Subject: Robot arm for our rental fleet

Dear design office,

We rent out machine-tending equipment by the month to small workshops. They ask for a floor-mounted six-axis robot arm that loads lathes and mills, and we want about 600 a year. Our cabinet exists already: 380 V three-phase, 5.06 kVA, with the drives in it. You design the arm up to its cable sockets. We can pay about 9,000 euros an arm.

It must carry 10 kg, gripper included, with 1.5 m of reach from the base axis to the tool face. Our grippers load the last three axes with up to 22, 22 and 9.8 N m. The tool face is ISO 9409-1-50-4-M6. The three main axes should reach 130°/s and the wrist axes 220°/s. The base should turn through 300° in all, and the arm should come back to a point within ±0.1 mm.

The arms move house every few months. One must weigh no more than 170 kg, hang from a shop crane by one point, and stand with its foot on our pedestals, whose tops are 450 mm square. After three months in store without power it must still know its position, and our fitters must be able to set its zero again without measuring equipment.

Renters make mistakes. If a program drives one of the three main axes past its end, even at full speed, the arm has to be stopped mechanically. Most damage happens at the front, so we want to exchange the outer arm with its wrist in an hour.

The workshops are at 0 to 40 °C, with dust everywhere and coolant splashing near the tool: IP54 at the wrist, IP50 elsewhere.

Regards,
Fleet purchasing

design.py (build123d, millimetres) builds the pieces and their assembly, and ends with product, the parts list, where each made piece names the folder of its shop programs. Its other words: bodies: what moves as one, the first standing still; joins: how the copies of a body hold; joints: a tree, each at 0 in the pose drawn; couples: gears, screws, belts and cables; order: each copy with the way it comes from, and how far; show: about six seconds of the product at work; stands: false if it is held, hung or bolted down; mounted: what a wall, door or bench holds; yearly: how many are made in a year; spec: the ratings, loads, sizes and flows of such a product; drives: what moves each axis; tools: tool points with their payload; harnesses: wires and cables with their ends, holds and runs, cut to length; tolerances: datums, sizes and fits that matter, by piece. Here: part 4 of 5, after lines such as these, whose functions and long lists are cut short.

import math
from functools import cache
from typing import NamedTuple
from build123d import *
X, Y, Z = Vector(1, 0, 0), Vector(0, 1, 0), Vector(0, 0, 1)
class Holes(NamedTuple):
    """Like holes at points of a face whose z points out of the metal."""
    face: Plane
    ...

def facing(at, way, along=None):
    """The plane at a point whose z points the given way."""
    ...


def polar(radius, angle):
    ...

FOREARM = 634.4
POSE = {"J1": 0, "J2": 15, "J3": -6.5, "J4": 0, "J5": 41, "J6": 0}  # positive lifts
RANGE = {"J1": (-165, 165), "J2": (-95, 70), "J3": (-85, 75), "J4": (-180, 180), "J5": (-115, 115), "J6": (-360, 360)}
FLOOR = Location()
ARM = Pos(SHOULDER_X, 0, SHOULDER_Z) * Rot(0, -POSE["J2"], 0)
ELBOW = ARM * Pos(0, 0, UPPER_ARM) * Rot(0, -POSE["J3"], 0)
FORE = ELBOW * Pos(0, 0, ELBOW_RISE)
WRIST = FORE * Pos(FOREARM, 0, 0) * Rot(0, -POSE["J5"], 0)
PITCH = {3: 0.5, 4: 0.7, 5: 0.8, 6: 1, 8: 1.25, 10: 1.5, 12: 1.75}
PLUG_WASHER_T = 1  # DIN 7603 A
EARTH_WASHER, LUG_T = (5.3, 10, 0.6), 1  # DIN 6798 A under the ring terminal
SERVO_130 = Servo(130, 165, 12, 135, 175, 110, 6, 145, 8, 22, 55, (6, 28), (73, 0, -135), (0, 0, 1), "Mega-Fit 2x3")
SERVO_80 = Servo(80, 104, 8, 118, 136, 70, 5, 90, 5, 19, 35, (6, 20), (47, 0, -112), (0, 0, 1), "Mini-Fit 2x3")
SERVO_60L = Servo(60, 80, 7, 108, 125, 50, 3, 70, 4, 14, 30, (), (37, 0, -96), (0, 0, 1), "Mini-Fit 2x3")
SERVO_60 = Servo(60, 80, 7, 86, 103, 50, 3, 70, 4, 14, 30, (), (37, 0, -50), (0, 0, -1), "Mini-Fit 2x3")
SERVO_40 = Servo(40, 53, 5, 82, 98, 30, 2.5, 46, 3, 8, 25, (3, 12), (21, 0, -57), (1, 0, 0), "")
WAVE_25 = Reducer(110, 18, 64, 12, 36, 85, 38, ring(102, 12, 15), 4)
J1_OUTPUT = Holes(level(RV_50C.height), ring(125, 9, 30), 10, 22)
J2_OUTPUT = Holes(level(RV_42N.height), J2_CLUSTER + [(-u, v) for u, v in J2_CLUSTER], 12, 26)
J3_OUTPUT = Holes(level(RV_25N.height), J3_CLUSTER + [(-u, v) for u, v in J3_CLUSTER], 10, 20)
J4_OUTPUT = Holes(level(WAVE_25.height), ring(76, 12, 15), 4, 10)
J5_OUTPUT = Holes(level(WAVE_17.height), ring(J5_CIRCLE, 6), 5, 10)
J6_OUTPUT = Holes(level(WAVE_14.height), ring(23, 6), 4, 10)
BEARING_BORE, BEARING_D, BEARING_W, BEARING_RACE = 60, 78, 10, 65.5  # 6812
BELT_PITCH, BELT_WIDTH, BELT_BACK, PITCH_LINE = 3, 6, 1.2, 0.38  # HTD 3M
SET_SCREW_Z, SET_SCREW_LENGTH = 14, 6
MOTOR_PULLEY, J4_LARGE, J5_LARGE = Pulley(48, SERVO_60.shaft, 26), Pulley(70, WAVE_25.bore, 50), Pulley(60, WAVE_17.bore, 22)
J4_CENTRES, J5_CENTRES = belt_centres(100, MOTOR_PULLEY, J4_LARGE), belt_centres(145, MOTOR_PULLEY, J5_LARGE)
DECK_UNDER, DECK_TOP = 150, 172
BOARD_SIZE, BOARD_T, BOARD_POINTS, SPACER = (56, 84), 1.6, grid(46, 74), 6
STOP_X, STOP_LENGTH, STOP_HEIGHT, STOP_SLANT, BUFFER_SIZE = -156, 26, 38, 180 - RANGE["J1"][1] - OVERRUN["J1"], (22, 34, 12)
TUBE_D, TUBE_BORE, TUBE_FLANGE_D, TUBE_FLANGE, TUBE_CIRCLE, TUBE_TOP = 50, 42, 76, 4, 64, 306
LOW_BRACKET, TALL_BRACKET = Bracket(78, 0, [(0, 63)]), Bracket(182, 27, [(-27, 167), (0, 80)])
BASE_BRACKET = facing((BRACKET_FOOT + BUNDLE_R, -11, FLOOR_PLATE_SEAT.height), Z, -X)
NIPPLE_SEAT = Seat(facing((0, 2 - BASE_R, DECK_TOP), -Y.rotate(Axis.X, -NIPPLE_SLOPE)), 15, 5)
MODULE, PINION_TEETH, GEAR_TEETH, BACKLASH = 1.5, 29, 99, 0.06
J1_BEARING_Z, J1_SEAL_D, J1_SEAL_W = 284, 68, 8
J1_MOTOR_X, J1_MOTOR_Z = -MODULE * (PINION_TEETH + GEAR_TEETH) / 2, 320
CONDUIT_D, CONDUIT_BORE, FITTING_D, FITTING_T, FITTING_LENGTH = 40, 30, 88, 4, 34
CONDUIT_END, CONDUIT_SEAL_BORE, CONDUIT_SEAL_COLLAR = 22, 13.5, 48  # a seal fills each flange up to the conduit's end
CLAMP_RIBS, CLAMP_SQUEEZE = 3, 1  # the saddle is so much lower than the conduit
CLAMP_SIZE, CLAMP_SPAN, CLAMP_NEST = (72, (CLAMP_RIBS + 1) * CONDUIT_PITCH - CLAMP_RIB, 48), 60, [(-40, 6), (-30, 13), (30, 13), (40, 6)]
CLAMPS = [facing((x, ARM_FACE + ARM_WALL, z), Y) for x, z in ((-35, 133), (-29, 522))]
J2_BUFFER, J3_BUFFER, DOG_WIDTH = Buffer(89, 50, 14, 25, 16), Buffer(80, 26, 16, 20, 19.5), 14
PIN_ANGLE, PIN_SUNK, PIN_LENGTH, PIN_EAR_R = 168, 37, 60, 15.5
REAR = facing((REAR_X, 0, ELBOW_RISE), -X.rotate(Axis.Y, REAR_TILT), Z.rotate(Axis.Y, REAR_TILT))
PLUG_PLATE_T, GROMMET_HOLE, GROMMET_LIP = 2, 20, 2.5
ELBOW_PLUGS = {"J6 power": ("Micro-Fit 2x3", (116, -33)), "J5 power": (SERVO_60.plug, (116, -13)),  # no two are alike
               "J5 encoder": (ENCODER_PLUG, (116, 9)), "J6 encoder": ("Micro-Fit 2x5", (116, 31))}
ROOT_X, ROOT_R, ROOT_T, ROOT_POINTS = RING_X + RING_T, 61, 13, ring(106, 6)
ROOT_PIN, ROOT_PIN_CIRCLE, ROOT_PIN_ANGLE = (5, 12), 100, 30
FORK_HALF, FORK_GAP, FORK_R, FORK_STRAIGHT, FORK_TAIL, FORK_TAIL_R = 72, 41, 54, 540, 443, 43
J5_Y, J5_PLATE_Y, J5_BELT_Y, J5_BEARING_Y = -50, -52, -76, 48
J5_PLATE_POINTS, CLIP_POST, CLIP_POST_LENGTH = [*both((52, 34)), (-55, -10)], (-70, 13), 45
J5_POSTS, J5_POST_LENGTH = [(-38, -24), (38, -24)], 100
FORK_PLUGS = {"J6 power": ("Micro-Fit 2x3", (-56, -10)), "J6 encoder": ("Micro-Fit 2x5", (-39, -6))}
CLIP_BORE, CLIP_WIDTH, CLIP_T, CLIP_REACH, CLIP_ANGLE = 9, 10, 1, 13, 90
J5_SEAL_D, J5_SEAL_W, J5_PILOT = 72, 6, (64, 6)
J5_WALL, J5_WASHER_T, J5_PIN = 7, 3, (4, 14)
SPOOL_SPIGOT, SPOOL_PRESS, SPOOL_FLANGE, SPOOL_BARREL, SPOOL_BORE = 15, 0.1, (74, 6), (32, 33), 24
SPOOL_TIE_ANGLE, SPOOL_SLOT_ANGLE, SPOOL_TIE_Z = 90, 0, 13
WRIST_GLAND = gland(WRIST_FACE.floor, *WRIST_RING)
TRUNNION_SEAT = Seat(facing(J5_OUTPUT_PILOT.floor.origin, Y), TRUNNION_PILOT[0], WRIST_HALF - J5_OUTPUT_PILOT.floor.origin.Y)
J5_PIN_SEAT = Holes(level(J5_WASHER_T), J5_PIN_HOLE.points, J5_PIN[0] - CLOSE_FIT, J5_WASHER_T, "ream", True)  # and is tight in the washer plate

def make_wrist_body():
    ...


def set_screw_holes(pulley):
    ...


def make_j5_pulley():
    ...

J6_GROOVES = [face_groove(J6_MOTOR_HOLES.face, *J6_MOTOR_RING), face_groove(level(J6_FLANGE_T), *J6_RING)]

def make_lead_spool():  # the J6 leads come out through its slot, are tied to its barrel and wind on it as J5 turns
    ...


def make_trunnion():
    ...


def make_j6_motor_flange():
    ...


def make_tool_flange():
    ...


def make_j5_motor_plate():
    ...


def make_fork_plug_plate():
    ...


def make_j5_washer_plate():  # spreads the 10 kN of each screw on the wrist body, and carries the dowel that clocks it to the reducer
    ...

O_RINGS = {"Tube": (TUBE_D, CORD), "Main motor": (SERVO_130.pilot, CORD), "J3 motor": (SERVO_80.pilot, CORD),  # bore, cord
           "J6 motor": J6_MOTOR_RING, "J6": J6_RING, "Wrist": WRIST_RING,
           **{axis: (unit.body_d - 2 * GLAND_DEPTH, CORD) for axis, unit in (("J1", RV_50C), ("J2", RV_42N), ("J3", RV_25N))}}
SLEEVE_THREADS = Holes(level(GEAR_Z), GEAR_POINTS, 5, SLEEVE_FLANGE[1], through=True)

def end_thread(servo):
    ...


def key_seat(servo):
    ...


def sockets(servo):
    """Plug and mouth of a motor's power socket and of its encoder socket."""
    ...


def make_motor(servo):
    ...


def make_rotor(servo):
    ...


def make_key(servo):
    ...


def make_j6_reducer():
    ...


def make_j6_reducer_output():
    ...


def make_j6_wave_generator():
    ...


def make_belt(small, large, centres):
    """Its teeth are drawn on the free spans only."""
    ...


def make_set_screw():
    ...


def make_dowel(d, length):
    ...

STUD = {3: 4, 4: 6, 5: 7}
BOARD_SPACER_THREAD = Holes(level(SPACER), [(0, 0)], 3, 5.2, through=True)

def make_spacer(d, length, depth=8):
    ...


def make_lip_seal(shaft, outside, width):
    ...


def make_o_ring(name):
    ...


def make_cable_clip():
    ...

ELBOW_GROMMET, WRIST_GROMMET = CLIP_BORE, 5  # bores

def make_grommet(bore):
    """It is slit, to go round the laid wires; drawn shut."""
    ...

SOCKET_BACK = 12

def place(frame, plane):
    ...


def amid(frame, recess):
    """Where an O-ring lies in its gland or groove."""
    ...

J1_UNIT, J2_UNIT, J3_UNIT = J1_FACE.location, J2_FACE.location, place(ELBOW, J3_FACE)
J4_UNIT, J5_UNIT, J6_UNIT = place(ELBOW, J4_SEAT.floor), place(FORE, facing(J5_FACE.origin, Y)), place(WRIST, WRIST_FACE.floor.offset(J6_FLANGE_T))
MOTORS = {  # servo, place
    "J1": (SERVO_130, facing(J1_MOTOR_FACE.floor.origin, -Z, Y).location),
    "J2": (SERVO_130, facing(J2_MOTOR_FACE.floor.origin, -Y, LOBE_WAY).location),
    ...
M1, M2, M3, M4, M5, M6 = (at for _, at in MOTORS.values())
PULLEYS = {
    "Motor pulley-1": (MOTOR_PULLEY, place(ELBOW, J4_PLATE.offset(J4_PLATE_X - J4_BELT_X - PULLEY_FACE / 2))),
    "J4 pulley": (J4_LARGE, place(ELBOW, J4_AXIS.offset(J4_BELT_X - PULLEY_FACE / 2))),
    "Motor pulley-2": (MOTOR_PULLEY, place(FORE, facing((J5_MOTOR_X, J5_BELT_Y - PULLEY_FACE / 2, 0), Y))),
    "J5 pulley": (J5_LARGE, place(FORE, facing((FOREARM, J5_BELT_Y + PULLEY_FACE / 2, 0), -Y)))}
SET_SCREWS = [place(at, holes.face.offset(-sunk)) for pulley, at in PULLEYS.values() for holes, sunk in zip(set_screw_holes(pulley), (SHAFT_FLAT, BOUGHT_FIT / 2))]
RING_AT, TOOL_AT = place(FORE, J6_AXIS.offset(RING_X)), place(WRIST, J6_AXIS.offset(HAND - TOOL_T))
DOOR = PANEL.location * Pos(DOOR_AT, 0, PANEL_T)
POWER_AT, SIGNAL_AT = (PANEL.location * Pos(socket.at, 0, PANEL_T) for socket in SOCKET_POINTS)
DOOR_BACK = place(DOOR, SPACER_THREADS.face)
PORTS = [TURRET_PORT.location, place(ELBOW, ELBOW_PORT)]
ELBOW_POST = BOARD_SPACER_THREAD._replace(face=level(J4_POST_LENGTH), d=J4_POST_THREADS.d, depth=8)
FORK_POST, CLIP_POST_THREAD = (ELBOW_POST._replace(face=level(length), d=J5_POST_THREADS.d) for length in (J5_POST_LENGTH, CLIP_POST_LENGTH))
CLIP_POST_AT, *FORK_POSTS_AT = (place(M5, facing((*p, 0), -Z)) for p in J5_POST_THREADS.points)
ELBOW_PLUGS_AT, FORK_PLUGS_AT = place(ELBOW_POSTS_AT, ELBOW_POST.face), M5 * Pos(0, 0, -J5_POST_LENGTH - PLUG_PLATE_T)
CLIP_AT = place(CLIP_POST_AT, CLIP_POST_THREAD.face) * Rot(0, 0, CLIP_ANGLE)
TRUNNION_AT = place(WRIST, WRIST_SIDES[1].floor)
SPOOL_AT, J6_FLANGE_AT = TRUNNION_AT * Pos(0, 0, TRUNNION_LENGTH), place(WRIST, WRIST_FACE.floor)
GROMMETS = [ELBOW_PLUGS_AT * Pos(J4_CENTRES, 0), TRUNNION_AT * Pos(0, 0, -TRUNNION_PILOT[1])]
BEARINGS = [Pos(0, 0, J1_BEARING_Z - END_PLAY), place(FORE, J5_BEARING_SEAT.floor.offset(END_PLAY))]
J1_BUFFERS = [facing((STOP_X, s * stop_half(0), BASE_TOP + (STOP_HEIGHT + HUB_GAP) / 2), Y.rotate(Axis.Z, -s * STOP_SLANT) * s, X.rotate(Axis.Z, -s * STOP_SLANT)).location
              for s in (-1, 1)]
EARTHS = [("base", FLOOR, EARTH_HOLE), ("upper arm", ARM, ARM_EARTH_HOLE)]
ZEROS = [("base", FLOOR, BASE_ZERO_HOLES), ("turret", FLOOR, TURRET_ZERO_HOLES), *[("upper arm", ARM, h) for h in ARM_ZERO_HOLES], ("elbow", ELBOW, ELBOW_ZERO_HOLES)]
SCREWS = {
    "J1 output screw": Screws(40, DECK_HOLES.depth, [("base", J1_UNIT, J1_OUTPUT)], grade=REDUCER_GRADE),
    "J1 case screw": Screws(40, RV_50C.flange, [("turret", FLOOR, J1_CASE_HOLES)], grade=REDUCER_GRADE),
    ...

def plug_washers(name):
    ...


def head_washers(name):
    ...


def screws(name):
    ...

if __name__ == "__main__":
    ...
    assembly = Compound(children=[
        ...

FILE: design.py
        M5 * make_motor(SERVO_60),  # J5 motor-1
        M5 * make_rotor(SERVO_60),  # J5 rotor-1
        M5 * make_j5_motor_plate(),  # J5 motor plate-1
        *[at * make_spacer(FORK_POST.d, J5_POST_LENGTH) for at in FORK_POSTS_AT],  # Fork post
        FORK_PLUGS_AT * make_fork_plug_plate(),  # Fork plug plate-1
        CLIP_POST_AT * make_spacer(CLIP_POST_THREAD.d, CLIP_POST_LENGTH),  # Clip post-1
        CLIP_AT * make_cable_clip(),  # Cable clip-1
        PULLEYS["J5 pulley"][1] * make_j5_pulley(),  # J5 pulley-1
        place(FORE, facing((FOREARM, J5_BELT_Y, 0), Y, -X)) * make_belt(MOTOR_PULLEY, J5_LARGE, J5_CENTRES),  # J5 belt-1
        *[at * make_set_screw() for at in SET_SCREWS],  # Pulley set screw, thread lock
        place(FORE, facing((FOREARM, FORK_GAP + 0.5, 0), Y)) * make_lip_seal(BEARING_BORE, J5_SEAL_D, J5_SEAL_W),  # J5 shaft seal-1
        WRIST * make_wrist_body(),  # Wrist body-1
        TRUNNION_AT * make_trunnion(),  # Trunnion-1
        GROMMETS[1] * make_grommet(WRIST_GROMMET),  # Wrist grommet-1

        SPOOL_AT * make_lead_spool(),  # Lead spool-1
        place(WRIST, TRUNNION_SEAT.floor) * make_j5_washer_plate(),  # J5 washer plate-1
        place(WRIST, TRUNNION_SEAT.floor) * Pos(*J5_PIN_SEAT.points[0], J5_WASHER_T - J5_PIN[1]) * make_dowel(*J5_PIN),  # J5 dowel-1
        J6_FLANGE_AT * make_j6_motor_flange(),  # J6 motor flange-1
        amid(J6_FLANGE_AT, J6_GROOVES[0]) * make_o_ring("J6 motor"),  # J6 motor O-ring-1
        amid(J6_FLANGE_AT, J6_GROOVES[1]) * make_o_ring("J6"),  # J6 O-ring-1
        amid(WRIST, WRIST_GLAND) * make_o_ring("Wrist"),  # Wrist O-ring-1
        M6 * make_motor(SERVO_40),  # J6 motor-1
        M6 * make_rotor(SERVO_40),  # J6 rotor-1
        place(M6, key_seat(SERVO_40)) * make_key(SERVO_40),  # J6 key-1
        M6 * make_j6_wave_generator(),  # J6 wave generator-1
        J6_UNIT * make_j6_reducer(),  # J6 reducer-1
        J6_UNIT * make_j6_reducer_output(),  # J6 reducer output-1
        TOOL_AT * make_tool_flange(),  # Tool flange-1
        *plug_washers("Grease plug"),  # Grease plug washer
        *plug_washers("Drain plug"),  # Drain plug washer
        *head_washers("J2 output screw"),  # J2 output washer
        *head_washers("J3 output screw"),  # J3 output washer
        *screws("J1 output screw"),  # J1 output screw
        *screws("J1 case screw"),  # J1 case screw
        *screws("Centre gear screw, thread lock"),  # Centre gear screw, thread lock
        *screws("Pinion screw, thread lock"),  # Pinion screw, thread lock
        *screws("Main motor screw"),  # Main motor screw
        *screws("Cable tube screw"),  # Cable tube screw
        *screws("Liner screw, nylon patch"),  # Liner screw, nylon patch
        *screws("Base bracket screw"),  # Base bracket screw
        *screws("Turret bracket screw"),  # Turret bracket screw
        *screws("Earth screw"),  # Earth screw
        *screws("Stop screw"),  # Stop screw
        *screws("Dog screw, thread lock"),  # Dog screw, thread lock
        *screws("Panel screw"),  # Panel screw
        *screws("Door screw"),  # Door screw
        *screws("Socket screw"),  # Socket screw
        *screws("Board screw"),  # Board screw
        *screws("J2 case screw"),  # J2 case screw
        *screws("J2 output screw"),  # J2 output screw
        *screws("Input gear screw, thread lock"),  # Input gear screw, thread lock
        *screws("J3 case screw"),  # J3 case screw
        *screws("J3 output screw"),  # J3 output screw
        *screws("J3 motor screw"),  # J3 motor screw
        *screws("J4 case screw"),  # J4 case screw
        *screws("J4 output screw"),  # J4 output screw
        *screws("Guard tube screw, nylon patch"),  # Guard tube screw, nylon patch
        *screws("Forearm screw"),  # Forearm screw
        *screws("Wrist motor screw"),  # Wrist motor screw
        *screws("Motor plate screw, thread lock"),  # Motor plate screw, thread lock
        *screws("Clip screw"),  # Clip screw
        *screws("Elbow post screw"),  # Elbow post screw
        *screws("Fork post screw"),  # Fork post screw
        *screws("J5 case screw, thread lock"),  # J5 case screw, thread lock
        *screws("J5 output screw, thread lock"),  # J5 output screw, thread lock
        *screws("Trunnion screw"),  # Trunnion screw
        *screws("J6 motor screw"),  # J6 motor screw
        *screws("Generator screw, thread lock"),  # Generator screw, thread lock
        *screws("J6 case screw"),  # J6 case screw
        *screws("J6 output screw"),  # J6 output screw
        *screws("Conduit flange screw"),  # Conduit flange screw
        *screws("Clamp screw"),  # Clamp screw
        *screws("Zero block screw"),  # Zero block screw
        *screws("Cover screw, nylon patch"),  # Cover screw, nylon patch
        *screws("Fork cover screw, nylon patch"),  # Fork cover screw, nylon patch
        *screws("Floor plate screw"),  # Floor plate screw
        *screws("Grease plug"),  # Grease plug
        *screws("Drain plug"),  # Drain plug
    ])


# ---------------------------------------------------------------- parts list

def spot(frame, *point):
    return [round(v, 3) for v in (frame * Pos(*point)).position]


def aim(frame, *way):
    return [round(v, 7) for v in (frame * Pos(*way)).position - frame.position]


def made(name, material, finish):
    return {name: {"folder": name.lower().replace(" ", "_"), "material": material, "finish": finish}}


def bought(name, what, finish, grams=None, tapped=None, stud=None, material="steel"):
    piece = {"bought": what, "finish": finish}
    if grams:
        piece.update(material=material, grams=grams)
    groups = [tapped] if isinstance(tapped, Holes) else tapped or []
    ends = [(False, h.d, spot(h.face.location, *p, 0), spot(h.face.location, *p, -h.depth)) for h in groups for p in h.points]
    ends += [(True, stud[0], [0, 0, 0], [0, 0, -stud[1]])] if stud else []
    if ends:
        piece["threads"] = [{"male": male, "d": d, "pitch": PITCH[d], "from": a, "to": b} for male, d, a, b in ends]
    return {name: piece}


def motor(name, servo, watts, torque, brake, grams):
    """The motors with keyed shafts reach into grease rooms, and are ordered with their maker's oil seal."""
    what = f"AC servo motor, {servo.square} frame, {watts} W, 3000 rpm (5000 at most), {torque} N m, with 24 V brake {brake} N m and absolute encoder"
    what += ", keyed shaft with oil seal" if servo.key else ", shaft with a flat"
    return (bought(f"{name} motor", what, "black paint", 0.75 * grams, material="aluminium")
            | bought(f"{name} rotor", what, "steel", 0.25 * grams, servo.key and end_thread(servo)))


def reducer(what, *parts, finish="steel"):
    return {name: bought(name, what, finish, grams, tapped)[name] for name, grams, tapped in parts}


def o_ring(name):
    return {f"{name} O-ring": {"bought": "ORING {:g}x{:g}".format(*O_RINGS[name]), "finish": "black rubber", "material": "rubber NBR"}}


def seal(name, shaft, outside, width, grams):
    return bought(name, f"radial shaft seal {shaft}x{outside}x{width} NBR", "black rubber", grams, material="rubber NBR")


RED, BLACK, COVER = "#d21a26 paint", "#262626 paint", "#2a2a2a plastic"
CAST = "aluminium A356"  # heat-treated to T6 before it is machined: 8 h at 540 C, hot-water quench, 4 h at 155 C; proof stress 165 MPa at least
WROUGHT, PLATE = "aluminium 6061-T6", "mild steel S235"
STUCK_GASKETS = {"Hood foot": "Turret", "Hood arch": "Turret", "Shoulder": "Turret", "Elbow": "Elbow housing", "Rear": "Elbow housing"}  # self-adhesive on the casting's side
PIECES = [
    made("Base", "cast iron", BLACK),
    *[made(name, CAST, RED) for name in ("Turret", "Upper arm", "Elbow housing", "Forearm", "Wrist body")],
    *[made(name, "ABS", COVER) for name in ("Turret hood", "Shoulder cap", "Elbow cap", "Rear cap", "Fork cover")],
    *[made(name, WROUGHT, BLACK) for name in ("Connector plate", "Battery door", "Conduit flange", "Forearm ring", "J6 motor flange")],
    made("Conduit clamp", WROUGHT, "aluminium"), *[made(name, "acetal (POM)", "white plastic") for name in ("Tube liner", "Guard tube", "Lead spool")],
    *[made(name, "case-hardening steel 16MnCr5", "steel") for name in ("Centre gear", "Pinion")],
    *[made(name, "steel C45", "blackened steel") for name in ("Cable tube", "Trunnion", "Tool flange", "Zero block", "Stop dog", "J2 washer plate", "J3 washer plate", "J5 washer plate")],
    *[made(f"{name} gasket", "rubber NBR", "black rubber") for name in ("J1 hub", "J2 hub", "J3 hub")],
    *[made(f"{name} gasket", "foam", "black rubber") for name in ("Fork", *STUCK_GASKETS)],
    *[made(name, PLATE, "zinc steel") for name in ("J4 motor plate", "J5 motor plate", "Base bracket", "Turret bracket", "Elbow plug plate", "Fork plug plate", "Floor plate")],
    *[made(f"{axis} buffer", "TPU", "#d21a26 plastic") for axis in ("J2", "J3")],  # cast polyurethane plate of 55 Shore D
    made("Stop block", PLATE, "#4a3c1c paint"), made("Battery board", "FR4", "green"),
    motor("Main", SERVO_130, 1500, 4.8, 12, 8600), motor("J3", SERVO_80, 750, 2.4, 3.2, 3100), motor("J4", SERVO_60L, 400, 1.27, 1.5, 1700),
    motor("J5", SERVO_60, 200, 0.64, 1.5, 1200), motor("J6", SERVO_40, 100, 0.32, 0.32, 600),
    reducer("hollow cycloidal reducer RV-50C, 32.54:1, with angular-contact main bearings",
            ("J1 reducer", 5600, None), ("J1 reducer carrier", 8500, J1_OUTPUT), ("J1 reducer input", 800, SLEEVE_THREADS)),
    reducer("cycloidal reducer RV-42N, 121:1, with angular-contact main bearings",
            ("J2 reducer", 2100, None), ("J2 reducer carrier", 4000, J2_OUTPUT), ("J2 input gear", 280, None)),
    reducer("cycloidal reducer RV-25N, 81:1, with angular-contact main bearings",
            ("J3 reducer", 1300, None), ("J3 reducer carrier", 2500, J3_OUTPUT), ("J3 input gear", 170, None)),
    reducer("strain wave reducer size 25, 80:1, hollow shaft, with crossed-roller bearing",
            ("J4 reducer", 500, None), ("J4 reducer output", 620, J4_OUTPUT), ("J4 wave generator", 320, None)),
    reducer("high-torque strain wave reducer size 17, 80:1, input shaft, with crossed-roller bearing and a 4 F7 pin hole in its output",
            ("J5 reducer", 260, None), ("J5 reducer output", 320, J5_OUTPUT), ("J5 wave generator", 90, None)),
    reducer("high-torque strain wave reducer size 14, 80:1, with sealed crossed-roller bearing and an Oldham coupling in its wave generator",
            ("J6 reducer", 270, None), ("J6 reducer output", 200, J6_OUTPUT), ("J6 wave generator", 50, None), finish="blackened steel"),
    *[bought(f"{name} pulley", f"timing pulley HTD 3M for a {BELT_WIDTH} mm belt, {p.teeth} hobbed teeth, anodised, one flange, bore {p.bore} H7, two M4 threads",
             "aluminium", grams, set_screw_holes(p), material="aluminium") for name, p, grams in (("Motor", MOTOR_PULLEY, 45), ("J4", J4_LARGE, 77), ("J5", J5_LARGE, 68))],
    bought("J4 belt", "toothed belt HTD 300-3M-6, 3 mm pitch, 100 teeth", "black rubber", 5, material="rubber CR"),
    bought("J5 belt", "toothed belt HTD 435-3M-6, 3 mm pitch, 145 teeth", "black rubber", 7, material="rubber CR"),
    *[bought(f"Bearing {side} ring", "ball bearing 6812-2RS C3, 60x78x10", "steel", grams) for side, grams in (("inner", 35), ("outer", 70))],
    *[bought(f"{name} key", f"parallel key DIN 6885 A {s.key[0]}x{s.key[0]}x{s.key[1]}", "steel", grams)
      for name, s, grams in (("Main", SERVO_130, 8), ("J3", SERVO_80, 5), ("J6", SERVO_40, 1))],
    seal("J1 shaft seal", TUBE_D, J1_SEAL_D, J1_SEAL_W, 22), seal("J4 shaft seal", WAVE_25.output_d, WAVE_25.flange_d, 6, 40),
    seal("J5 shaft seal", BEARING_BORE, J5_SEAL_D, J5_SEAL_W, 14),
    *[o_ring(name) for name in O_RINGS],
    *[bought(f"{name} plug washer", f"sealing washer DIN 7603 A {d}x{d + 4}x{PLUG_WASHER_T}", "copper", 0.5, material="copper") for name, d in (("Grease", 8), ("Drain", 6))],
    bought("Pulley set screw, thread lock", f"ISO4026 M4x{SET_SCREW_LENGTH}", "blackened steel"),
    *[bought(f"{name} dowel", "ISO2338 {}x{}".format(*pin), "steel") for name, pin in (("Forearm", ROOT_PIN), ("J5", J5_PIN))],
    bought("Earth lock washer", "serrated lock washer DIN 6798 A M5", "zinc steel", 0.3),
    bought("Pinion washer", "shaft end washer 6.6x30x3", "steel", 16),
    bought("Board spacer", f"hexagon spacer M3x{SPACER}, male-female", "brass", 1, BOARD_SPACER_THREAD, (3, STUD[3]), "brass"),
    *[bought(name, f"hexagon spacer M{top.d}x{top.face.origin.Z:g}, male-female", "zinc steel", grams, top, (top.d, STUD[top.d]))
      for name, top, grams in (("Elbow tie post", ELBOW_POST, 23), ("Fork post", FORK_POST, 46), ("Clip post", CLIP_POST_THREAD, 21))],
    *[bought(f"{axis} output washer", f"washer ISO 7092 M{holes.d}, 300 HV", "zinc steel", grams) for axis, holes, grams in (("J2", J2_OUTPUT, 2.8), ("J3", J3_OUTPUT, 2.1))],
    *[bought(f"{name} grommet", f"slit strain-relief grommet for a {bore} mm bundle and a {GROMMET_HOLE} mm hole", "black rubber", 3, material="rubber NBR")
      for name, bore in (("Elbow", ELBOW_GROMMET), ("Wrist", WRIST_GROMMET))],
    bought("Conduit seal", f"slit sealing grommet for a {CONDUIT_D} mm conduit fitting and a 14 mm bundle", "black rubber", 22, material="rubber NBR"),
    bought("Cable clip", f"nylon P-clip for a {CLIP_BORE} mm bundle", "black plastic", 1, material="PA6"),
    bought("Grease nipple", "long grease nipple DIN 71412 A M8", "zinc steel", 11, stud=(8, 5.5)),
    bought("Stop buffer", "polyurethane buffer pad {}x{}x{}, 95 Shore A".format(*BUFFER_SIZE), "#4a3c1c plastic", 10, material="TPU"),
    bought("Stop pin", f"hardened dowel pin DIN 6325 {DOG_WIDTH} m6 x {PIN_LENGTH}", "steel", 72),
    bought("Power socket", "heavy-duty bulkhead socket, size 16B, 40 crimp contacts of 16 A, 500 V 6 kV, and a leading earth contact", "grey paint", 330, material="aluminium"),
    bought("Signal socket", "heavy-duty bulkhead socket, size 10B, 42 gold-plated crimp contacts of 10 A, 250 V", "grey paint", 260, material="aluminium"),
    *[bought(name, f"{'ISO7380' if kind.button else 'ISO4762'} M{kind.groups[0][2].d}x{kind.length} {kind.grade}".strip(),
             "blackened steel" if name in ("J5 output screw, thread lock", "Cover screw, nylon patch", "Fork cover screw, nylon patch", "Clamp screw", "Forearm screw") else "zinc steel") for name, kind in SCREWS.items()]]


# ---------------------------------------------------------------- bodies and joints

def copies(name, *numbers):
    return [f"{name}-{n}" for n in numbers or (1,)]


def ones(*names):
    return [name if name[-1].isdigit() and name[-2] == "-" else f"{name}-1" for name in names]


def screw_copies(name, group):
    counts = [len(holes.points) for _, _, holes in SCREWS[name].groups]
    return copies(name, *range(sum(counts[:group]) + 1, sum(counts[:group + 1]) + 1))


J2_HEAD_WASHERS, J3_HEAD_WASHERS = (copies(f"{axis} output washer", *range(1, len(holes.points) + 1)) for axis, holes in (("J2", J2_OUTPUT), ("J3", J3_OUTPUT)))
BODIES = {
    "base": ones("Base", "Connector plate", "Power socket", "Signal socket", "Battery door", "Battery board", "Stop block", "Grease nipple", "Cable tube", "Tube liner",
                 "Base bracket", "Zero block", "J1 reducer carrier", "J1 hub gasket", "Tube O-ring", "Floor plate", "Earth lock washer",
                 *copies("Board spacer", 1, 2, 3, 4), *copies("Stop buffer", 1, 2)),
    "turret": ones("Turret", "Turret hood", "Shoulder cap", "J1 reducer", "J2 reducer", "J1 O-ring", "J2 O-ring", "J1 shaft seal", "Bearing outer ring",
                   "Turret bracket", "Stop dog", "Conduit flange", "Zero block-2", *copies("Main motor", 1, 2), *copies("Main motor O-ring", 1, 2), *copies("Drain plug washer", 1, 2, 4),
                   "Conduit seal", "Hood foot gasket", "Hood arch gasket", "Shoulder gasket"),
    "upper arm": ones("Upper arm", "J2 reducer carrier", "J3 reducer carrier", *copies("J2 washer plate", 1, 2), *copies("J3 washer plate", 1, 2),
                      *copies("Conduit clamp", 1, 2), *copies("Zero block", 3, 4), "J2 hub gasket", "J3 hub gasket", *copies("Grease plug washer", 1, 2),
                      *copies("J2 buffer", 1, 2), "Stop pin", "Earth lock washer-2", *J2_HEAD_WASHERS, *J3_HEAD_WASHERS),
    "elbow": ones("Elbow housing", "Elbow cap", "Rear cap", "J3 reducer", "J3 O-ring", "J3 motor", "J3 motor O-ring", "J4 reducer", "J4 shaft seal",
                  "J4 motor", "J4 motor plate", *copies("Elbow tie post", 1, 2), "J4 belt", "Conduit flange-2", "Zero block-5", "Drain plug washer-3",
                  *copies("J3 buffer", 1, 2), "Elbow plug plate", "Elbow grommet", "Conduit seal-2", "Elbow gasket", "Rear gasket"),
    "forearm": ones("Forearm", "Forearm ring", "Guard tube", "J4 reducer output", "J5 reducer", "J5 motor", "J5 motor plate", "Clip post", "Cable clip", "J5 belt",
                    "J5 shaft seal", "Bearing outer ring-2", "Forearm dowel", *copies("Fork cover", 1, 2), *copies("Fork gasket", 1, 2),
                    *copies("Fork post", 1, 2), "Fork plug plate"),
    "wrist": ones("Wrist body", "Trunnion", "Wrist grommet", "Bearing inner ring-2", "J5 reducer output", "J6 motor flange", "J6 motor", "J6 reducer",
                  "Lead spool", "J5 washer plate", "J5 dowel", "J6 motor O-ring", "J6 O-ring", "Wrist O-ring"),
    "flange": ones("Tool flange", "J6 reducer output"),
    "J1 centre": ones("J1 reducer input", "Centre gear", "Bearing inner ring"),
    "J1 rotor": ones("Main rotor", "Main key", "Pinion", "Pinion washer"),
    "J2 rotor": ones("Main rotor-2", "Main key-2", "J2 input gear"),
    "J3 rotor": ones("J3 rotor", "J3 key", "J3 input gear"),
    "J4 rotor": ones("J4 rotor", "Motor pulley-1", *copies("Pulley set screw, thread lock", 1, 2)),
    "J4 input": ones("J4 wave generator", "J4 pulley", *copies("Pulley set screw, thread lock", 3, 4)),
    "J5 rotor": ones("J5 rotor", "Motor pulley-2", *copies("Pulley set screw, thread lock", 5, 6)),
    "J5 input": ones("J5 wave generator", "J5 pulley", *copies("Pulley set screw, thread lock", 7, 8)),
    "J6 rotor": ones("J6 rotor", "J6 key", "J6 wave generator")}
for screw_name, screw_kind in SCREWS.items():
    for number, (body, _, _) in enumerate(screw_kind.groups):
        BODIES[body] += screw_copies(screw_name, number)


def hinge(name, on, moves, frame, way=1):
    joint = {"name": name, "type": "hinge", "on": on, "moves": moves, "at": spot(frame, 0, 0, 0), "axis": aim(frame, 0, 0, way)}
    return joint | ({"range": [end - POSE[name] for end in RANGE[name]]} if name in RANGE else {})


JOINTS = [
    hinge("J1", "base", "turret", J1_UNIT, -1), hinge("J2", "turret", "upper arm", J2_UNIT), hinge("J3", "upper arm", "elbow", J3_UNIT),
    hinge("J4", "elbow", "forearm", J4_UNIT), hinge("J5", "forearm", "wrist", J5_UNIT, -1), hinge("J6", "wrist", "flange", J6_UNIT),
    *[hinge(name, on, name, frame, way) for name, on, frame, way in (
        ("J1 centre", "turret", BEARINGS[0], 1), ("J1 rotor", "turret", M1, -1), ("J2 rotor", "turret", M2, 1), ("J3 rotor", "elbow", M3, 1),
        ("J4 input", "elbow", J4_UNIT, 1), ("J4 rotor", "elbow", M4, 1), ("J5 input", "forearm", J5_UNIT, -1), ("J5 rotor", "forearm", M5, 1),
        ("J6 rotor", "wrist", M6, 1))]]
COUPLES = [
    {"follows": "J1 centre", "drive": "J1", "ratio": -32.54, "between": ones("J1 reducer input", "J1 reducer carrier"), "unit": True},
    {"follows": "J1 rotor", "drive": "J1 centre", "ratio": -GEAR_TEETH / PINION_TEETH, "between": ones("Pinion", "Centre gear")},
    {"follows": "J2 rotor", "drive": "J2", "ratio": 121, "between": ones("J2 input gear", "J2 reducer carrier"), "unit": True},
    {"follows": "J3 rotor", "drive": "J3", "ratio": -81, "between": ones("J3 input gear", "J3 reducer carrier"), "unit": True},
    {"follows": "J4 input", "drive": "J4", "ratio": -80, "between": ones("J4 wave generator", "J4 reducer output"), "unit": True},
    {"follows": "J4 rotor", "drive": "J4 input", "between": ones("Motor pulley-1", "J4 pulley"), "belt": "J4 belt-1"},
    {"follows": "J5 input", "drive": "J5", "ratio": -80, "between": ones("J5 wave generator", "J5 reducer output"), "unit": True},
    {"follows": "J5 rotor", "drive": "J5 input", "between": ones("Motor pulley-2", "J5 pulley"), "belt": "J5 belt-1"},
    {"follows": "J6 rotor", "drive": "J6", "ratio": -80, "between": ones("J6 wave generator", "J6 reducer output"), "unit": True}]
DRIVES = [  # the least of what the reducer bears, what the motor gives through it and, on J4, what the belt bears; top speed is 3000 rpm, on J4 4860, on J5 and J6 4500
    {"joint": joint, "by": ones(*by), "rated": rated, "peak": peak, "speed": speed, "brake": True} for joint, by, rated, peak, speed in (
        ("J1", ("Main motor", "Main rotor"), 420, 1225, 163), ("J2", ("Main motor-2", "Main rotor-2"), 412, 1029, 148),
        ("J3", ("J3 motor", "J3 rotor"), 160, 470, 223), ("J4", ("J4 motor", "J4 rotor"), 39, 98, 250),
        ("J5", ("J5 motor", "J5 rotor"), 29, 56, 270), ("J6", ("J6 motor", "J6 rotor"), 10, 30, 336))]


# ---------------------------------------------------------------- order of assembly

def put(names, frame=None, travel=0):
    """A step that brings copies in along a frame's z, from that far away."""
    names = [names] if isinstance(names, str) else names
    step = {"put": [n if n.startswith("@") else ones(n)[0] for n in names]}
    return step | ({"from": aim(frame, 0, 0, math.copysign(1, travel)), "travel": abs(travel)} if travel else {})


def tighten(name, group=0):
    _, frame, holes = SCREWS[name].groups[group]
    return {"put": screw_copies(name, group), "from": aim(place(frame, holes.face), 0, 0, 1), "travel": SCREWS[name].length + 2}


def stretched(name):
    return {"put": ones(name), "in_place": "wound"}  # an O-ring is stretched into its groove and a belt laid over its pulleys


def plugged(name, k):
    _, frame, holes = SCREWS[name].groups[k]
    return [put(f"{name} washer-{k + 1}", place(frame, holes.face), 10), tighten(name, k)]


def bench(name, *steps_aside):
    return {"group": name, "steps": list(steps_aside)}


def keyed(name, number, axis):
    servo, at = MOTORS[axis]
    return [put([f"{name} motor-{number}", f"{name} rotor-{number}"]), put(f"{name} key-{number}", place(at, key_seat(servo)), 10)]


def pulley_on(name, travel):
    first = 2 * list(PULLEYS).index(name)
    return [put(name, PULLEYS[name][1], travel), *[put(f"Pulley set screw, thread lock-{k + 1}", SET_SCREWS[k], 10) for k in (first, first + 1)]]


def zero_block_on(k):
    return [put(f"Zero block-{k + 1}", place(ZEROS[k][1], ZEROS[k][2].face), 10), tighten("Zero block screw", k)]


def earthed(k):
    return [put(f"Earth lock washer-{k + 1}", place(EARTHS[k][1], EARTHS[k][2].face), 90), tighten("Earth screw", k)]


def forearm_screws():
    """Each is laid into its flute and run back into the ring."""
    run = SCREWS["Forearm screw"].length + 2
    return [{"put": copies("Forearm screw", k + 1), "path": [aim(RING_AT, 0, 0, run), aim(RING_AT, u, v, 0)]} for k, (u, v) in enumerate(ROOT_POINTS)]


def clamp_in(k, *slides):
    """A conduit clamp is set on its conduit's end in the pocket, and slides with it under the arm's face up to its studs."""
    return [{"put": copies("Conduit clamp", k + 1), "path": [aim(ARM, *move) for move in (*slides, (0, -70, 0))]}, tighten("Clamp screw", k)]


ORDER = [  # the earth screws and the clip's screw are only started here, and drawn tight once their harness lies
    put("Base"), *earthed(0), put("Grease nipple", NIPPLE_SEAT.floor.location, 12), *zero_block_on(0),
    put("Stop block", FLOOR, 70), tighten("Stop screw"), *[put(f"Stop buffer-{k}", at, 10) for k, at in enumerate(J1_BUFFERS, 1)],
    bench("J1 gear", put(["J1 reducer", "J1 reducer carrier", "J1 reducer input"]), stretched("J1 O-ring"), put("Centre gear", FLOOR, 40), tighten("Centre gear screw, thread lock"),
          put(["Bearing inner ring", "Bearing outer ring"], FLOOR, 15)),
    bench("turret", put("Turret"), put("J1 shaft seal", FLOOR, -110), put("@J1 gear", FLOOR, -100), tighten("J1 case screw"),
          *plugged("Drain plug", 0), *plugged("Drain plug", 1), *plugged("Drain plug", 3), put("Turret bracket", FLOOR, 240), tighten("Turret bracket screw")),
    put("J1 hub gasket", FLOOR, 40), put("@turret", FLOOR, 80), tighten("J1 output screw"),
    put("Tube O-ring", FLOOR, -160), put("Cable tube", FLOOR, -310), tighten("Cable tube screw"), put("Tube liner", FLOOR, -320), tighten("Liner screw, nylon patch"),
    bench("floor", put("Floor plate"), put("Base bracket", FLOOR, 10), tighten("Base bracket screw")), put("@floor", FLOOR, -90), tighten("Floor plate screw"),
    bench("J1 drive", *keyed("Main", 1, "J1"), put("Main motor O-ring-1", M1, 60), put("Pinion", M1, 45), put("Pinion washer", M1, 10), tighten("Pinion screw, thread lock")),
    put("@J1 drive", FLOOR, 120), tighten("Main motor screw"),
    bench("J2 gear", put(["J2 reducer", "J2 reducer carrier"]), stretched("J2 O-ring")), put("@J2 gear", J2_UNIT, 60), tighten("J2 case screw"),
    bench("J2 drive", *keyed("Main", 2, "J2"), put("Main motor O-ring-2", M2, 60), put("J2 input gear", M2, 45), tighten("Input gear screw, thread lock")),
    put("@J2 drive", M2, -220), tighten("Main motor screw", 1), *zero_block_on(1), put("Stop dog", J2_UNIT, 50), tighten("Dog screw, thread lock"),
    bench("arm", put("Upper arm"), put(["J2 hub gasket", "J3 hub gasket", "Stop pin"], J2_UNIT, -55), put(copies("J2 buffer", 1, 2), J2_UNIT, -40), *earthed(1)),
    put("@arm", J2_UNIT, 60), put(copies("J2 washer plate", 1, 2), J2_UNIT, 55), put(J2_HEAD_WASHERS, J2_UNIT, 55), tighten("J2 output screw"), *plugged("Grease plug", 0),
    *zero_block_on(2), *zero_block_on(3),
    bench("J3 gear", put(["J3 reducer", "J3 reducer carrier"]), stretched("J3 O-ring")),
    bench("J3 drive", *keyed("J3", 1, "J3"), put("J3 motor O-ring", M3, 40), put("J3 input gear", M3, 35), tighten("Input gear screw, thread lock", 1)),
    bench("J4 gear", put(["J4 reducer", "J4 reducer output", "J4 wave generator"]), *pulley_on("J4 pulley", -25)),
    bench("J4 drive", put(["J4 motor", "J4 rotor"]), put("J4 motor plate", M4, 35), tighten("Wrist motor screw"), *pulley_on("Motor pulley-1", -25),
          put(copies("Elbow tie post", 1, 2), M4, -10)),
    bench("elbow", put("Elbow housing"), put(copies("J3 buffer", 1, 2), J3_UNIT, 30), put("@J3 gear", J3_UNIT, 40), tighten("J3 case screw"), put("@J3 drive", M3, -200), tighten("J3 motor screw"),
          put("@J4 gear", J4_UNIT, 80), tighten("J4 case screw"), put("J4 shaft seal", J4_UNIT, 20), stretched("J4 belt"), put("@J4 drive", M4, -200),
          tighten("Motor plate screw, thread lock"), put("Elbow plug plate", M4, -80), tighten("Elbow post screw"), *zero_block_on(4), *plugged("Drain plug", 2)),
    put("@elbow", J3_UNIT, -50), put(copies("J3 washer plate", 1, 2), J3_UNIT, 65), put(J3_HEAD_WASHERS, J3_UNIT, 65), tighten("J3 output screw"), *plugged("Grease plug", 1),
    put("Forearm ring", J4_UNIT, 15), tighten("J4 output screw"), put("Guard tube", J4_UNIT, 100), tighten("Guard tube screw, nylon patch"),
    *[step for k, at in enumerate(PORTS) for step in (put(f"Conduit seal-{k + 1}", at, 10), put(f"Conduit flange-{k + 1}", at, 30), tighten("Conduit flange screw", k))],
    *clamp_in(0, (4, 0, -46)), *clamp_in(1, (0, 0, 8), (9, 0, 20), (0, 0, 30)),
    bench("J5 drive", put(["J5 motor", "J5 rotor"]), put("J5 motor plate", M5, 35), tighten("Wrist motor screw", 1), *pulley_on("Motor pulley-2", -25),
          put(["Clip post", *copies("Fork post", 1, 2)], M5, -10)),
    bench("J6 drive", *keyed("J6", 1, "J6"), put("J6 motor O-ring", M6, 30), put("J6 motor flange", M6, 30), tighten("J6 motor screw"),
          put("J6 wave generator", M6, 25), tighten("Generator screw, thread lock"), put("J6 O-ring", M6, 30), put("Wrist O-ring", M6, -110)),
    bench("J5 washer", put("J5 washer plate"), put("J5 dowel", J5_UNIT, -12)),  # pressed down to the anvil on which the plate lies
    bench("trunnion", put("Trunnion"), put(["Bearing inner ring-2", "Bearing outer ring-2"], J5_UNIT, -30)),
    bench("forearm", put("Forearm"), put("J5 shaft seal", J5_UNIT, 35),
          put("Wrist body", J6_UNIT, 120), put(["J5 reducer", "J5 reducer output", "J5 wave generator"], J5_UNIT, -45), tighten("J5 case screw, thread lock"),
          put("@J5 washer", J5_UNIT, 110), tighten("J5 output screw, thread lock"), put("@trunnion", J5_UNIT, 45), tighten("Trunnion screw"), *pulley_on("J5 pulley", 25),
          put("@J6 drive", J6_UNIT, 110), put(["J6 reducer", "J6 reducer output"], J6_UNIT, 30), tighten("J6 case screw"),
          put("Tool flange", J6_UNIT, 10), tighten("J6 output screw"), put("@J5 drive", M5, 130), stretched("J5 belt"), tighten("Motor plate screw, thread lock", 1),
          put("Cable clip", CLIP_AT, 90), tighten("Clip screw"), put("Fork plug plate", M5, -30), tighten("Fork post screw"), tighten("Fork post screw", 1),
          put("Wrist grommet", J5_UNIT, 45), put("Lead spool", J5_UNIT, 30)),
    put("Forearm dowel", J4_UNIT, 10), put("@forearm", J4_UNIT, 20), *forearm_screws(), put("Elbow grommet", M4, -40),
    bench("panel", put("Connector plate"), put(["Power socket", "Signal socket"], DOOR, 20), tighten("Socket screw")), put("@panel", DOOR, 20), tighten("Panel screw"),
    bench("door", put("Battery door"), put(copies("Board spacer", 1, 2, 3, 4), DOOR_BACK, 8), put("Battery board", DOOR_BACK, 10), tighten("Board screw")),
    put("@door", DOOR, 40), tighten("Door screw"),
    put("Hood foot gasket", FLOOR, 220), put("Hood arch gasket", FLOOR, 220), put("Shoulder gasket", M2, -60), put("Elbow gasket", M3, -20), put("Rear gasket", place(ELBOW, REAR), 60),
    put("Turret hood", FLOOR, 220), tighten("Cover screw, nylon patch"), tighten("Cover screw, nylon patch", 1), put("Shoulder cap", M2, -60), tighten("Cover screw, nylon patch", 2),
    put("Elbow cap", M3, -20), tighten("Cover screw, nylon patch", 3), put("Rear cap", place(ELBOW, REAR), 60), tighten("Cover screw, nylon patch", 4),
    put("Fork gasket-1", J5_UNIT, -30), put("Fork cover-1", J5_UNIT, -30), tighten("Fork cover screw, nylon patch"),
    put("Fork gasket-2", J5_UNIT, 30), put("Fork cover-2", J5_UNIT, 30), tighten("Fork cover screw, nylon patch", 1)]


# The cabinet (380 V three-phase, 5.06 kVA) is left out: motor and brake lines end at the power socket, encoder lines at the signal socket.
# It holds the fuses; its stop buttons open the drives' contactor and the brake relays.
# The base and the upper arm have earth screws; each link with a motor is earthed through that motor's flange.
# All that runs beside the phases is insulated for 600 V. Where J1 and J4 twist them, the wires lie untied in a loose braid, and touch only acetal tubes.
# At J5 the leads of the J6 motor wind on a spool, so that they bend and are not twisted.
# The forearm unplugs under the rear cap, and the J6 motor under the far fork cover.
#   rail            source                         load                                     line to each motor
#   U, V, W, PE     one servo drive an axis        J1, J2 5 A (15 peak), J3 2.6 (7.8),      four flex wires
#                                                  J4 1.5 (4.5), J5 0.9 (2.7), J6 0.6 (1.8)
#   24 V brake      relay board, 24 V 5 A          J1, J2 0.8 A, J3 0.5, J4 to J6 0.3       two flex wires
#   5 V and data    the drive's encoder input      0.15 A an encoder, RS-485                two pairs of a screened cable; the screen has its own pin
#   3.6 V back-up   battery board behind the door  0.1 mA an encoder                        that cable's third pair

LEADS = {"J1": (1.5, 5, 1.5, 0.8), "J2": (1.5, 5, 1.5, 0.8), "J3": (0.75, 2.6, 0.25, 0.5),  # mm2 and A of the phases, then of the brake
         "J4": (0.5, 1.5, 0.25, 0.3), "J5": (0.5, 0.9, 0.25, 0.3), "J6": (0.5, 0.6, 0.25, 0.3)}
MOTOR_COPIES = dict(zip(LEADS, ones("Main motor", "Main motor-2", "J3 motor", "J4 motor", "J5 motor", "J6 motor")))


def flex(mm2, colour):
    return f"{mm2} mm2 PTFE flex 600 V {colour}"


def power_lines(axis, thickest=1.5):
    """Net, wire and current of each pin of a motor's power plug."""
    mm2, amps, brake_mm2, brake_amps = LEADS[axis]
    mm2 = min(mm2, thickest)
    return [*[(f"{axis} {phase}", flex(mm2, colour), amps) for phase, colour in zip("UVW", ("red", "white", "black"))], ("PE", flex(mm2, "green-yellow"), 0),
            (f"{axis} BRAKE", flex(brake_mm2, "brown"), brake_amps), (f"{axis} BRAKE 0V", flex(brake_mm2, "blue"), brake_amps)]


def encoder_lines(axis):
    """Net, colour and current of each pin of an encoder's plug."""
    return [(f"{axis} 5V", "red", 0.15), (f"{axis} 0V", "black", 0.15), (f"{axis} SD+", "blue", 0.02), (f"{axis} SD-", "white", 0.02),
            (f"{axis} SCREEN", "violet", 0), (f"{axis} BAT", "orange", 0.001), ("GND", "grey", 0.001)]


def power_wires(axis, start, end, pins=range(1, 7), thickest=1.5):
    return [[net, f"{start}.{first}", f"{end}.{pin}", wire, amps] for pin, (first, (net, wire, amps)) in enumerate(zip(pins, power_lines(axis, thickest)), 1)]


def encoder_cable(axis, start, end, before=0):
    """Three twisted pairs; the screen's drain wire is sleeved at both ends and listed with them."""
    return {"kind": "3x2x0.14 screened robot cable 600 V", "d": 4.4, "from": start, "to": end,
            "cores": [[net, str(before + pin), str(pin), colour, amps] for pin, (net, colour, amps) in enumerate(encoder_lines(axis), 1)]}


def plug_end(name, copy, plug, at):
    return {name: {"on": copy, "by": plug, "at": spot(at, 0, 0, 0), "out": aim(at, 0, 0, 1), "row": aim(at, 1, 0, 0), "keyed": "a marker sleeve names its axis; the two plugs of an axis differ in kind"}}

def motor_ends(*axes):
    return {name: end for axis in axes for use, (plug, mouth) in zip(("power", "encoder"), sockets(MOTORS[axis][0]))
            for name, end in plug_end(f"{axis} {use}", MOTOR_COPIES[axis], plug, place(MOTORS[axis][1], mouth)).items()}


def pair_ends(where, way, other, *only):
    """One half of each plug pair in the elbow's or the fork's plug plate."""
    plugs, frame = {"elbow": (ELBOW_PLUGS, ELBOW_PLUGS_AT), "fork": (FORK_PLUGS, FORK_PLUGS_AT)}[where]
    return {name: end | {"mates": f"{other.format(use)}.{name}"} for use, (plug, at) in plugs.items() if use in (only or plugs)
            for name, end in plug_end(f"{where} {use}", f"{where.title()} plug plate-1", plug, place(frame, facing((*at, PLUG_PLATE_T / 2), Z * way, Y))).items()}


def socket_end(copy, at, contacts, amps):
    return {"on": "Connector plate-1", "drawn": copy, "by": f"heavy-duty {contacts}", "amps": amps, "at": spot(at, 0, 0, -SOCKET_BACK), "out": aim(at, 0, 0, -1)}


def earth_end(k, out):
    _, frame, holes = EARTHS[k]
    at = place(frame, holes.face)
    return {"on": f"Earth screw-{k + 1}", "by": "ring M5", "at": spot(at, 0, 0, EARTH_WASHER[2]), "out": aim(frame, *out), "row": aim(at, 0, 0, 1)}


def held(how, copy, frame, at, along):
    return {how: ones(copy)[0], "at": spot(frame, *at), "along": aim(frame, *Vector(along).normalized())}


def led(frame, *points):
    return [spot(frame, *p) for p in points]


def to_plugs(hold, lengths, way, name):
    return [(cover, hold, length, *way, f"{name} {use}") for cover, use, length in zip(("sleeve", None), ("power", "encoder"), lengths)]


def runs(*rows):
    return [{"via": via, "cover": cover} if cover else via for cover, *via in rows]


ARM_WIRES = [["PE", "power.PE", "earth.1", "2.5 mm2 flex 600 V green-yellow"], ["PE", "power.25", "arm earth.1", flex(1.5, "green-yellow")]]
ARM_CABLES = []
for k, axis in enumerate(LEADS):  # in the power socket the earths and three empty places lie between the phases and the brakes
    target, cores = f"elbow {axis}" if f"{axis} power" in ELBOW_PLUGS else axis, encoder_lines(axis)
    ARM_WIRES += power_wires(axis, "power", f"{target} power", (3 * k + 1, 3 * k + 2, 3 * k + 3, 19 + k, 29 + 2 * k, 30 + 2 * k))
    sources = [*[f"signal.{7 * k + pin}" for pin in range(1, 6)], f"battery.{2 * k + 1}", f"battery.{2 * k + 2}"]
    ARM_WIRES += [[net, source, f"jackets.{len(cores) * k + pin}", flex(0.14, colour), amps] for pin, (source, (net, colour, amps)) in enumerate(zip(sources, cores), 1)]
    ARM_CABLES.append(encoder_cable(axis, "jackets", f"{target} encoder", len(cores) * k))

ARM_HARNESS = {
    "name": "Arm", "after": "Guard tube screw, nylon patch-3", "wires": ARM_WIRES, "cables": ARM_CABLES,
    "ends": {"power": socket_end("Power socket-1", POWER_AT, 40, 16), "signal": socket_end("Signal socket-1", SIGNAL_AT, 42, 10),
             "battery": {"board": "Battery board-1", "ref": "J1"}, "jackets": {"by": "strip", "at": [-190, -12, 75], "along": [0.7, 0, -0.7]},
             "earth": earth_end(0, Y), "arm earth": earth_end(1, Z), **motor_ends("J1", "J2", "J3", "J4"), **pair_ends("elbow", -1, "Wrist")},
    "holds": {"base tie": held("tie", "Base bracket", FLOOR, (0, 0, BASE_BRACKET.origin.Z + LOW_BRACKET.windows[0][1]), (-0.1, 0, 1)),
              "turret tie": held("tie", "Turret bracket", FLOOR, (0, 0, J1_MOTOR_Z + TALL_BRACKET.windows[0][1]), Z),
              "motor tie": held("tie", "Turret bracket", FLOOR, (27, 22, J1_MOTOR_Z + TALL_BRACKET.windows[1][1]), -Z),
              **{f"flange {k}": held("by", f"Conduit flange-{k}", at, (0, 0, CONDUIT_END), Z) | {"after": f"Conduit flange-{k}"} for k, at in enumerate(PORTS, 1)},
              **{f"clamp {k}": held("by", f"Conduit clamp-{k}", place(ARM, at), (0, far * (CLAMP_SIZE[1] / 2 - 0.5), (CONDUIT_D - CLAMP_SQUEEZE) / 2), Y)
                 | {"after": f"Conduit clamp-{k}"} for k, at, far in zip((1, 2), CLAMPS, (-1, 1))},  # each conduit runs through all the ribs
              "elbow tie": held("tie", "Elbow tie post", ELBOW, (8, -44, 147), Y),
              "J3 tie": held("tie", "Elbow tie post-2", ELBOW, (0, 35.5, 133), (-0.6, 0.3, -0.75))},
    "runs": runs(
        ("braid", "power", 335, *led(FLOOR, (-190, 60, 90), (-110, 25, 40), (-40, 5, 30)), "base tie"),
        ("sleeve", "signal", 110, "jackets"),
        ("sleeve", "battery", 145, "jackets"),
        ("braid", "jackets", 236, *led(FLOOR, (-110, -12, 32), (-40, -4, 30)), "base tie"),
        (None, "earth", 150, *led(FLOOR, (-185, 78, 145)), "power"),
        ("braid", "base tie", 440, *led(FLOOR, (0, 0, DECK_UNDER), (0, 0, TUBE_TOP)), "turret tie"),
        ("braid", "turret tie", 215, *led(FLOOR, (5, 25, 530), (18, 55, 495), (25, 38, 445)), "motor tie"),
        *to_plugs("motor tie", (230, 240), led(FLOOR, (5, 55, 360), (-50, 78, 365), (-90, 76, 400)), "J1"),
        *to_plugs("motor tie", (210, 210), led(FLOOR, (45, 30, 358), (88, 50, 380), (115, 75, 405)), "J2"),
        ("braid", "turret tie", 360, *led(FLOOR, (5, -25, 532), (18, -56, 495), (18, -48, 410), (10, -68, 345)), "flange 1"),
        (f"conduit {CONDUIT_BORE}", "flange 1", 460, *led(FLOOR, (-10, -215, 345), (21, -240, 391), (69, -240, 434), (110, -225, 483), (120, -195, 542)), "clamp 1"),
        (None, "clamp 1", 150, *led(ARM, (-28, -155, 175), (-15, -130, 160)), "arm earth"),
        ("braid", "clamp 1", 378, *led(ARM, (-42, -160, 330)), "clamp 2"),
        (f"conduit {CONDUIT_BORE}", "clamp 2", 390, *led(FLOOR, (-11, -220, 1068), (-25, -220, 1140), (-28, -220, 1211), (-12, -220, 1259)), "flange 2"),
        ("braid", "flange 2", 71, "elbow tie"),
        ("braid", "elbow tie", 105, *led(ELBOW, (12, 0, 160)), "J3 tie"),
        *to_plugs("J3 tie", (195, 190), led(ELBOW, (-12, 46, 95), (-30, 26, 42), (-56, 22, 8)), "J3"),
        *to_plugs("elbow tie", (90, 105), [], "J4"),
        *to_plugs("elbow tie", (115, 125), led(ELBOW, (22, -10, 178)), "elbow J5"),
        *to_plugs("elbow tie", (125, 115), led(ELBOW, (22, -10, 178)), "elbow J6"))}
WRIST_HARNESS = {
    "name": "Wrist", "after": "Forearm screw-6",
    "wires": power_wires("J5", "elbow J5 power", "J5 power") + power_wires("J6", "elbow J6 power", "fork J6 power"),
    "cables": [encoder_cable("J5", "elbow J5 encoder", "J5 encoder"), encoder_cable("J6", "elbow J6 encoder", "fork J6 encoder")],
    "ends": pair_ends("elbow", 1, "Arm") | motor_ends("J5") | pair_ends("fork", 1, "{} lead"),
    "holds": {"elbow grommet": held("by", "Elbow grommet", GROMMETS[0], (0, 0, PLUG_PLATE_T / 2), -Z) | {"after": "Elbow grommet-1"},
              "forearm clip": held("by", "Cable clip", CLIP_AT, (CLIP_REACH, 0, CLIP_BORE / 2 + CLIP_T), Y)},
    "runs": runs(
        *to_plugs("elbow grommet", (130, 145), led(ELBOW, (-88, 0, 165)), "elbow J5"),
        *to_plugs("elbow grommet", (135, 135), led(ELBOW, (-88, 0, 165)), "elbow J6"),
        ("braid", "elbow grommet", 485, *led(FORE, (50, 0, 0), (140, 0, 0), (300, 0, -5)), "forearm clip"),
        *to_plugs("forearm clip", (220, 225), led(FORE, (458, 25, 12), (470, 65, 14), (500, 80, 8), (533, 55, 0)), "J5"),
        *to_plugs("forearm clip", (55, 63), [], "fork J6"))}


SPOOL_TURN = [(390, 25, 5), (330, 24, 5), (270, 24, 4), (210, 24, 3), (150, 23, 1), (90, 21, 0), (40, 19, 0)]  # angle past the tie, radius, rise


def flying_lead(use, side, cover, lengths, wires, wider=0):
    """One of the two leads of fine wires that the J6 motor comes with; a turn of it lies loose round the spool, and closes on it as the wrist lifts."""
    tie, tied = SPOOL_BARREL[0] / 2 + 2.2, SPOOL_TIE_Z + 1.8 * side
    turn = [(*polar(radius + wider * min(angle / 150, 1), SPOOL_TIE_ANGLE + angle), SPOOL_TIE_Z + rise + side) for angle, radius, rise in SPOOL_TURN]
    way_in = [(*polar(tie, (SPOOL_TIE_ANGLE + SPOOL_SLOT_ANGLE) / 2), tied), (*polar(SPOOL_BORE / 2 + 2, SPOOL_SLOT_ANGLE), tied), (2, -2 * side, 0)]
    return {"name": f"J6 {use} lead", "after": "Fork post screw-2", "wires": wires,
            "ends": pair_ends("fork", -1, "Wrist", f"J6 {use}") | {
                "motor": {"on": MOTOR_COPIES["J6"], "by": "lead", "at": spot(M6 * Pos(0, 2 * side), *SERVO_40.socket), "out": aim(M6, *SERVO_40.out), "row": aim(M6, 0, 0, 1), "pitch": 1.1}},
            "holds": {"fork tie": held("tie", "Fork plug plate", FORK_PLUGS_AT, (10, -28 + 2 * side, -3), X),
                      "spool tie": held("tie", "Lead spool", SPOOL_AT * Rot(0, 0, SPOOL_TIE_ANGLE), (tie, 0, tied), -Y) | {"after": "Lead spool-1"},
                      "wrist grommet": held("by", "Wrist grommet", GROMMETS[1], (0, -1.4 * side, PLUG_PLATE_T / 2), -Z) | {"after": "Wrist grommet-1"}},
            "runs": runs((cover, f"fork J6 {use}", lengths[0], "fork tie", lengths[1], *led(FORE, (570, 79 + 2 * side, -27 - wider)), *led(SPOOL_AT, *turn),
                          "spool tie", lengths[2], *led(SPOOL_AT, *way_in), "wrist grommet", lengths[3], "motor"))}


HARNESSES = [ARM_HARNESS, WRIST_HARNESS,
             flying_lead("power", -1, "sleeve", (85, 298, 82, 14), power_wires("J6", "fork J6 power", "motor", thickest=0.25), wider=4),  # its turn lies outside the other
             flying_lead("encoder", 1, "twisted", (70, 280, 84, 14), [[net, f"fork J6 encoder.{pin}", f"motor.{pin}", flex(0.14, colour), amps]
                                                              for pin, (net, colour, amps) in enumerate(encoder_lines("J6"), 1)])]


def held_close(datum, *seats, position=0.06, in_line=(), seals=()):
    """A casting's drawing: the face that it seats on, and its H7 bores. The first is its register; those in line with it are cut in the same set-up."""
    def skin(seat):
        return spot(seat.floor.location, seat.d / 2, 0, min(seat.height / 2, 4))
    return {"general": "ISO 2768-mK", "datums": [datum, skin(seats[0])],
            "features": [{"at": skin(seat), "size": size, "position": zone, "ra": 1.6}
                         for group, size, zone in ((seats, "H7", position), (in_line, "H7", 0.02), (seals, "H8", 0.1)) for seat in group]}


def turned_true(datum, register, *fits):
    """A turned piece's drawing: the face that it seats on, its H7 register (diameter, height), and the fits that run true to it (with band and zone)."""
    skin = [register[0] / 2, 0, register[1]]
    return {"general": "ISO 2768-mK", "datums": [datum, skin],
            "features": [{"at": skin, "size": "H7", "ra": 1.6}, *[{"at": [d / 2, 0, z], "size": size, "position": zone, "ra": 1.6} for d, z, size, zone in fits]]}
